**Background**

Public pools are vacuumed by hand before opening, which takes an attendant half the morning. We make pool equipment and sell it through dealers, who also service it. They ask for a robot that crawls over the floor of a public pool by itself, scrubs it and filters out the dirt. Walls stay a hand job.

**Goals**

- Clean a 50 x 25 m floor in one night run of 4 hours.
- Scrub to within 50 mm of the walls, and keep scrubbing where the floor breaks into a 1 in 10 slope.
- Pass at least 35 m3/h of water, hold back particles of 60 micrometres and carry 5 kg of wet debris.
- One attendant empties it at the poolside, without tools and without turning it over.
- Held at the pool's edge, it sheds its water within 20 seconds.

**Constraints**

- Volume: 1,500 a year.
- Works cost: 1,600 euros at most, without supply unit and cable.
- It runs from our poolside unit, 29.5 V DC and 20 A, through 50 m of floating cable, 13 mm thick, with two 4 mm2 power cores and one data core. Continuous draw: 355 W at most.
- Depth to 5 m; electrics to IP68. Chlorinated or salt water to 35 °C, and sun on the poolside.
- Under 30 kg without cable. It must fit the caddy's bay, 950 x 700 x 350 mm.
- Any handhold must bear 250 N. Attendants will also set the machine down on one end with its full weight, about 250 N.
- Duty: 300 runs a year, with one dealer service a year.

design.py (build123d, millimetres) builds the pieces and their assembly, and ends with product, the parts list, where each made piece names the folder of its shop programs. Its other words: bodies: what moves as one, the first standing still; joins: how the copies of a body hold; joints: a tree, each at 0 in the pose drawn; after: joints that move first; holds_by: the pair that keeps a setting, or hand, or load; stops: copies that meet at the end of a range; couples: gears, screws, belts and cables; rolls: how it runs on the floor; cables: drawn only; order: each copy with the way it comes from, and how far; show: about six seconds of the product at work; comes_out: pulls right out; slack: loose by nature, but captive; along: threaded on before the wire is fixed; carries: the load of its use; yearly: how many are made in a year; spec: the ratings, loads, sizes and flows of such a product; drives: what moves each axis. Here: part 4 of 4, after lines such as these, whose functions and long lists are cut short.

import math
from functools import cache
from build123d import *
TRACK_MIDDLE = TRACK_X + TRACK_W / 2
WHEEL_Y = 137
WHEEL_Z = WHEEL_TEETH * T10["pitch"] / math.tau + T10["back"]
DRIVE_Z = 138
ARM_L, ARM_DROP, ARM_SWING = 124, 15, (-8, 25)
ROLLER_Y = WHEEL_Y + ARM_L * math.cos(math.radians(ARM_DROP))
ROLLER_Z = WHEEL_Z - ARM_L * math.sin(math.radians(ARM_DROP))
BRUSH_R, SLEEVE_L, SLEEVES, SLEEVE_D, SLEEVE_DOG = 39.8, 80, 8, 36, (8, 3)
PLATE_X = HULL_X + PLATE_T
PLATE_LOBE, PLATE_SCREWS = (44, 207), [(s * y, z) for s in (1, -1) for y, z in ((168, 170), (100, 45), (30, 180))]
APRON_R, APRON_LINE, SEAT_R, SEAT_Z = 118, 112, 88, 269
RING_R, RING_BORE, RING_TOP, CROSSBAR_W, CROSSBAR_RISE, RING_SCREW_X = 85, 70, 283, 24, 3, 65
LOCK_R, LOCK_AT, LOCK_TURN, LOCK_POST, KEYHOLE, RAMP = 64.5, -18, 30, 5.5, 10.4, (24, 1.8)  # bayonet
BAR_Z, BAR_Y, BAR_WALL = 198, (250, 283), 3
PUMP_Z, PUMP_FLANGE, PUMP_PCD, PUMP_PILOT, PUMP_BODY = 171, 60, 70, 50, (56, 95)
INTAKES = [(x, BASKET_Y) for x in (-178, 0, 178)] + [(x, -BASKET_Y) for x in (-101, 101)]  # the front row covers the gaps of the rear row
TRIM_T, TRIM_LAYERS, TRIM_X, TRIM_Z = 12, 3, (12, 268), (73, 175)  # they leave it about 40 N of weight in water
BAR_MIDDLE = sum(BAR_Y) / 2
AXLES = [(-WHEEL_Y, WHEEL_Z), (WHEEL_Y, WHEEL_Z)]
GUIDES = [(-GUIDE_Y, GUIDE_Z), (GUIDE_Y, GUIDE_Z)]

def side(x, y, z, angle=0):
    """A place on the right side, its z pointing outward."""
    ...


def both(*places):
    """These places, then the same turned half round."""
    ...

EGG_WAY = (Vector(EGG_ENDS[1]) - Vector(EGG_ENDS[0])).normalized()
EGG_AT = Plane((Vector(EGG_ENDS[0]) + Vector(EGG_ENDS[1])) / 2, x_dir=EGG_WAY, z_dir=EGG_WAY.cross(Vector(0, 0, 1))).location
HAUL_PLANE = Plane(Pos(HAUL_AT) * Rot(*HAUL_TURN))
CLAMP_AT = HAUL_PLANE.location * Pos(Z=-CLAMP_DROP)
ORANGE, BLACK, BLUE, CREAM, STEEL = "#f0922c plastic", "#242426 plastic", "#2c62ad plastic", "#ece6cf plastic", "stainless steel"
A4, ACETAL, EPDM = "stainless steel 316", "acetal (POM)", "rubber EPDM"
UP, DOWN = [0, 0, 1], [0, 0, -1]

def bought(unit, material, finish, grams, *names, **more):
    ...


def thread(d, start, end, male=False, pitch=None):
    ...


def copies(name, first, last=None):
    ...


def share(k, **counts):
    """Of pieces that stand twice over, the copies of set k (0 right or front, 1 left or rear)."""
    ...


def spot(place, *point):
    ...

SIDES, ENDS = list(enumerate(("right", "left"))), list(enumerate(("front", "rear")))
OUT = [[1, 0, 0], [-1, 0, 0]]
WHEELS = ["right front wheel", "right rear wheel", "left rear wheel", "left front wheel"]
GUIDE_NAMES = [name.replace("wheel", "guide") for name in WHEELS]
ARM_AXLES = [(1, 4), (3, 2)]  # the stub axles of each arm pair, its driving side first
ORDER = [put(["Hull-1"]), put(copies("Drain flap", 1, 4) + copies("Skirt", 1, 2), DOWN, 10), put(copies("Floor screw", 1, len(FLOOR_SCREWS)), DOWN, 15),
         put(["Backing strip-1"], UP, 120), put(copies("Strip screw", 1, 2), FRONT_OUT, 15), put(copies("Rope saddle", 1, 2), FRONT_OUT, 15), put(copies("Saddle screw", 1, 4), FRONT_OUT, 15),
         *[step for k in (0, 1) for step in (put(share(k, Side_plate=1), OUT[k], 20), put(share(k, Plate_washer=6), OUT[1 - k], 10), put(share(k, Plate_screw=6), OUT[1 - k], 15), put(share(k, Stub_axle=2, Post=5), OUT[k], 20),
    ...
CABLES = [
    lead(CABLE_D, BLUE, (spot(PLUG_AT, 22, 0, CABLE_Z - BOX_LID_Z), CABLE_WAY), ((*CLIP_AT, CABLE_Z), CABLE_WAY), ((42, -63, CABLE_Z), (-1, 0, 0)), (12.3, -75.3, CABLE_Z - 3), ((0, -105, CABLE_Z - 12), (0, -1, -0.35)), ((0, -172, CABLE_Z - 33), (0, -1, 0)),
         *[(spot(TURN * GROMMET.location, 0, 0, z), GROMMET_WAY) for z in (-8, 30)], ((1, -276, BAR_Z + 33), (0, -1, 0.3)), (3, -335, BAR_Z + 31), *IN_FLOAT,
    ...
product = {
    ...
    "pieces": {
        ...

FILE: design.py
        **bought("lock nut M20 x 1.5, nylon", "PA6", CREAM, 1.5, "Socket nut", threads=[thread(20, (0, 0, 0), (0, 0, 5), pitch=1.5)]),
        **bought("circular connector IP68, 3 pins, 20 A, right-angled cable plug with screw terminals and coupling nut", "PA6-GF30", CREAM, 30, "Cable plug", threads=[thread(20, (0, 0, 4), (0, 0, 14), pitch=1.5)]),
        **bought("nylon P-clip 13 mm, 12 wide, M5", "PA6", "yellow plastic", 1.4, "Cable clip"),
        **bought("sleeved rubber grommet for an 18 mm hole, 18 x 13, 3.5 mm panel", EPDM, "#f0922c rubber", 2.8, "Grommet", flexible=True),
    },
    "bodies": {
        "frame": ["Hull-1"],
        **{f"{name} drive": share(k, Gear_motor_shaft=1, Output_shaft=1, Hub_set_screw=1, Coupling_hub=2, Coupling_disc=1, Coupling_set_screw=2, Drive_shaft=1, Bearing_inner_ring=2, Drive_pulley=1, Pulley_washer=1, Pulley_screw=1) for k, name in SIDES},
        **{name: share(k, Wheel=1, Wheel_flange=2, Wheel_bush=2) for k, name in enumerate(WHEELS)},
        **{name: share(k, Guide_roller=1) for k, name in enumerate(GUIDE_NAMES)},
        **{f"{name} arms": share(k, Driving_arm_plate=1, Idle_arm_plate=1, Arm_cover=2, Pivot_bush=2, Roller_bush=2, Arm_screw=8, Cross_rod=1, Rod_screw=2, Brush_belt=1) for k, name in ENDS},
        **{f"{name} roller": share(k, Roller_tube=1, Journal=2, Roller_pin=2, Brush_sleeve=SLEEVES, Brush_pulley=1, Corner_brush=2, Brush_washer=2, Brush_screw=2) for k, name in ENDS},
        "impeller": ["Pump shaft-1", "Impeller-1", "Impeller washer-1", "Impeller screw-1"],
        "lid": ["Lid-1"],
        "outlet": ["Outlet ring-1", "Outlet grille-1", *copies("Grille screw", 1, 2)],
        "cable float": copies("Cable float half", 1, 2),
        "haul grip": ["Haul grip-1", "Clamp top-1", "Clamp base-1", "Hinge pin-1", *copies("Clamp screw", 1, 4)],
    },
    "joins": [
        # Thread-locking adhesive on the screws that turn with their shafts or carry the running gear.
        *[[f"{a}-{n}", f"{b}-{n}", "glue"] for a, b, count in (("Hub set screw", "Output shaft", 2), ("Coupling set screw", "Coupling hub", 4), ("Pulley screw", "Drive shaft", 2), ("Axle screw", "Stub axle", 4), ("Post screw", "Post", 10))
          for n in range(1, count + 1)],
        *[[screw_copy, f"Side plate-{k + 1}", "glue"] for k in (0, 1) for screw_copy in share(k, Plate_screw=len(PLATE_SCREWS))],
        *[[f"Brush screw-{n}", f"Journal-{n}", "glue"] for n in (1, 2, 3, 4)], ["Impeller screw-1", "Pump shaft-1", "glue"],
        # Seals, bushes and pins are sold oversize and drawn as fitted; a neighbour traps each bush by its flange.
        *[[f"Box bush-{n}", "Motor box-1", "press"] for n in (1, 2)],
        *[[f"Drive seal-{n}", "Motor box-1", "press"] for n in (1, 2, 3, 4)], *[[f"Pump seal-{n}", "Cooling flange-1", "press"] for n in (1, 2)],
        *[[f"Bearing outer ring-{n}", f"Bearing holder-{(n + 1) // 2}", "press"] for n in (1, 2, 3, 4)],
        *[[f"{a}-{n}", f"Wheel-{(n + 1) // 2}", kind] for a, kind in (("Wheel bush", "press"), ("Wheel flange", "weld")) for n in range(1, 9)],
        *[[f"{a}-{n}", f"{b}-{n}", "press"] for a, b in (("Pivot bush", "Arm cover"), ("Stop pin", "Stub axle"), ("Roller pin", "Journal")) for n in (1, 2, 3, 4)],
        *[[f"Roller bush-{n}", f"{'Driving' if n % 2 else 'Idle'} arm plate-{(n + 1) // 2}", "press"] for n in (1, 2, 3, 4)],
        *[[f"Roller pin-{n}", f"Roller tube-{(n + 1) // 2}", "press"] for n in (1, 2, 3, 4)],
        *[[f"Float-{n}", "Hull-1" if n % 2 else f"Float-{n - 1}", "glue"] for n in (1, 2, 3, 4)],
        *[[f"Trim float-{n + 1}", f"Trim float-{n - 1}" if n // 2 % TRIM_LAYERS else "Hull-1", "glue"] for n in range(4 * TRIM_LAYERS)],
        *[[mesh, f"Filter basket-{k + 1}", "glue"] for k in range(len(INTAKES)) for mesh in share(k, Filter_mesh=2, Intake_seal=1)],
        *[join for n in range(1, len(INTAKES) + 1) for join in ([f"Filter cover-{n}", f"Filter basket-{n}", "snap"], [f"Filter basket-{n}", "Hull-1", "rests"])],
        *[[f"Gap pad-{n}", f"Heat spreader-{n}", "glue"] for n in (1, 2)],
        ["Outlet seal-1", "Shroud-1", "glue"], ["Grommet-1", "Front deck-1", "snap"],
        ["Cable float half-1", "Cable float half-2", "weld"],
        # The grip is pinned fast in its clamp
        ["Hinge pin-1", "Clamp top-1", "press"], ["Hinge pin-1", "Haul grip-1", "press"],
    ],
    "joints": [
        *[{"name": f"{name} drive", "type": "hinge", "on": "frame", "moves": f"{name} drive", "at": [OUT[k][0] * (PLATE_X + 4), 0, DRIVE_Z], "axis": [1, 0, 0]} for k, name in SIDES],
        *[{"name": name, "type": "hinge", "on": "frame", "moves": name, "at": spot(place, 0, 0, 0), "axis": [1, 0, 0]}
          for name, place in zip(WHEELS + GUIDE_NAMES, both(*[side(TRACK_MIDDLE, *p) for p in AXLES]) + both(*[side(TRACK_MIDDLE, *p) for p in GUIDES]))],
        # The rollers lie on the floor by their weight and ride over what they meet; the arms reach their lower stops only over a hollow or an edge.
        *[{"name": f"{name} arms", "type": "hinge", "on": "frame", "moves": f"{name} arms", "at": [0, (2 * k - 1) * WHEEL_Y, WHEEL_Z], "axis": OUT[1 - k], "range": list(ARM_SWING), "holds_by": "load"} for k, name in ENDS],
        *[{"name": f"{name} roller", "type": "hinge", "on": f"{name} arms", "moves": f"{name} roller", "at": [0, (2 * k - 1) * ROLLER_Y, ROLLER_Z], "axis": [1, 0, 0]} for k, name in ENDS],
        {"name": "impeller", "type": "hinge", "on": "frame", "moves": "impeller", "at": [0, 0, PUMP_Z], "axis": UP},
        {"name": "lid", "type": "slide", "on": "frame", "moves": "lid", "at": [0, 0, SEAT_Z], "axis": UP, "range": [0, 120], "comes_out": True, "holds_by": "hand", "after": {"lid lock": LOCK_TURN}},
        {"name": "lid lock", "type": "hinge", "on": "lid", "moves": "outlet", "at": [0, 0, SEAT_Z], "axis": UP, "range": [0, LOCK_TURN + 2], "holds_by": ["Outlet seal-1", "Outlet grille-1"]},
        # Float and grip are clamped on the cable and go where it bends
        {"name": "cable float", "type": "hinge", "on": "frame", "moves": "cable float", "at": spot(EGG_AT, 0, 0, 0), "axis": list(EGG_WAY), "slack": True},
        {"name": "haul grip", "type": "hinge", "on": "frame", "moves": "haul grip", "at": spot(CLAMP_AT, 0, -14, 0), "axis": list(HAUL_PLANE.y_dir), "slack": True},
    ],
    "stops": [
        *[{"joint": f"{name} arms", "at": end, "between": [f"Arm cover-{2 * k + 1}", f"Stop pin-{ARM_AXLES[k][0]}"]} for k, name in ENDS for end in ARM_SWING],
        *[{"joint": "lid lock", "at": end, "between": ["Outlet grille-1", "Shroud-1"]} for end in (0, LOCK_TURN + 2)],
    ],
    "couples": [
        *[{"follows": name, "drive": f"{name.split()[0]} drive", "between": [f"Wheel-{n + 1}", f"Drive pulley-{n // 2 + 1}"], "belt": f"Track-{n // 2 + 1}"} for n, name in enumerate(WHEELS)],
        *[{"follows": name, "drive": f"{name.split()[0]} drive", "between": [f"Guide roller-{n + 1}", f"Drive pulley-{n // 2 + 1}"], "belt": f"Track-{n // 2 + 1}", "crossed": True} for n, name in enumerate(GUIDE_NAMES)],
        *[{"follows": f"{name} roller", "drive": WHEELS[2 * k], "between": [f"Brush pulley-{k + 1}", f"Wheel-{2 * k + 1}"], "belt": f"Brush belt-{k + 1}"} for k, name in ENDS],
    ],
    "drives": [
        *[{"joint": f"{name} drive", "by": share(k, Gearbox=1, Gear_motor_shaft=1), "rated": 2.7, "peak": 3.4, "speed": 660} for k, name in SIDES],
        {"joint": "impeller", "by": ["Pump motor-1", "Pump shaft-1"], "rated": 0.42, "peak": 0.6, "speed": 18000},
    ],
    "rolls": {"along": [0, -1, 0], "wheels": [[name, f"Wheel-{n + 1}"] for n, name in enumerate(WHEELS)], "driven_by": WHEELS[0]},
    "cables": CABLES,
    "order": ORDER,
    "show": [
        {"move": {"impeller": 1440}, "seconds": 0.8, "steady": True},
        {"move": {"right drive": 1080, "left drive": 1080, "impeller": 5040}, "seconds": 2, "steady": True},
        {"move": {"right drive": 1440, "left drive": 1440, "front arms": 22, "impeller": 6480}, "seconds": 0.8, "steady": True},
        {"move": {"right drive": 1800, "left drive": 1800, "front arms": 0, "rear arms": 22, "impeller": 7920}, "seconds": 0.8, "steady": True},
        {"move": {"right drive": 720, "left drive": 720, "rear arms": 0, "impeller": 11520}, "seconds": 2, "steady": True},
    ],
    "carries": [{"on": copies("Filter basket", 1, len(INTAKES)), "newtons": 50}],
    # IP68 holds for the motor box only; hull and running gear are flooded. The box's 0.5 bar acts from outside
    "spec": {"grams": 25000, "volts": 29.5, "watts": 355, "ip": 68,
             "loads": [{"on": "Bar tube-1", "newtons": 250, "way": UP, "at": [0, BAR_MIDDLE, BAR_Z]}, {"on": "Side grip-1", "newtons": 250, "way": UP},
                       {"on": "Outlet ring-1", "newtons": 250, "way": UP, "at": [0, 0, RING_TOP]},
                       {"joint": "front arms", "newton_metres": 30}, {"in": "Motor box-1", "bar": 0.5}]},
}
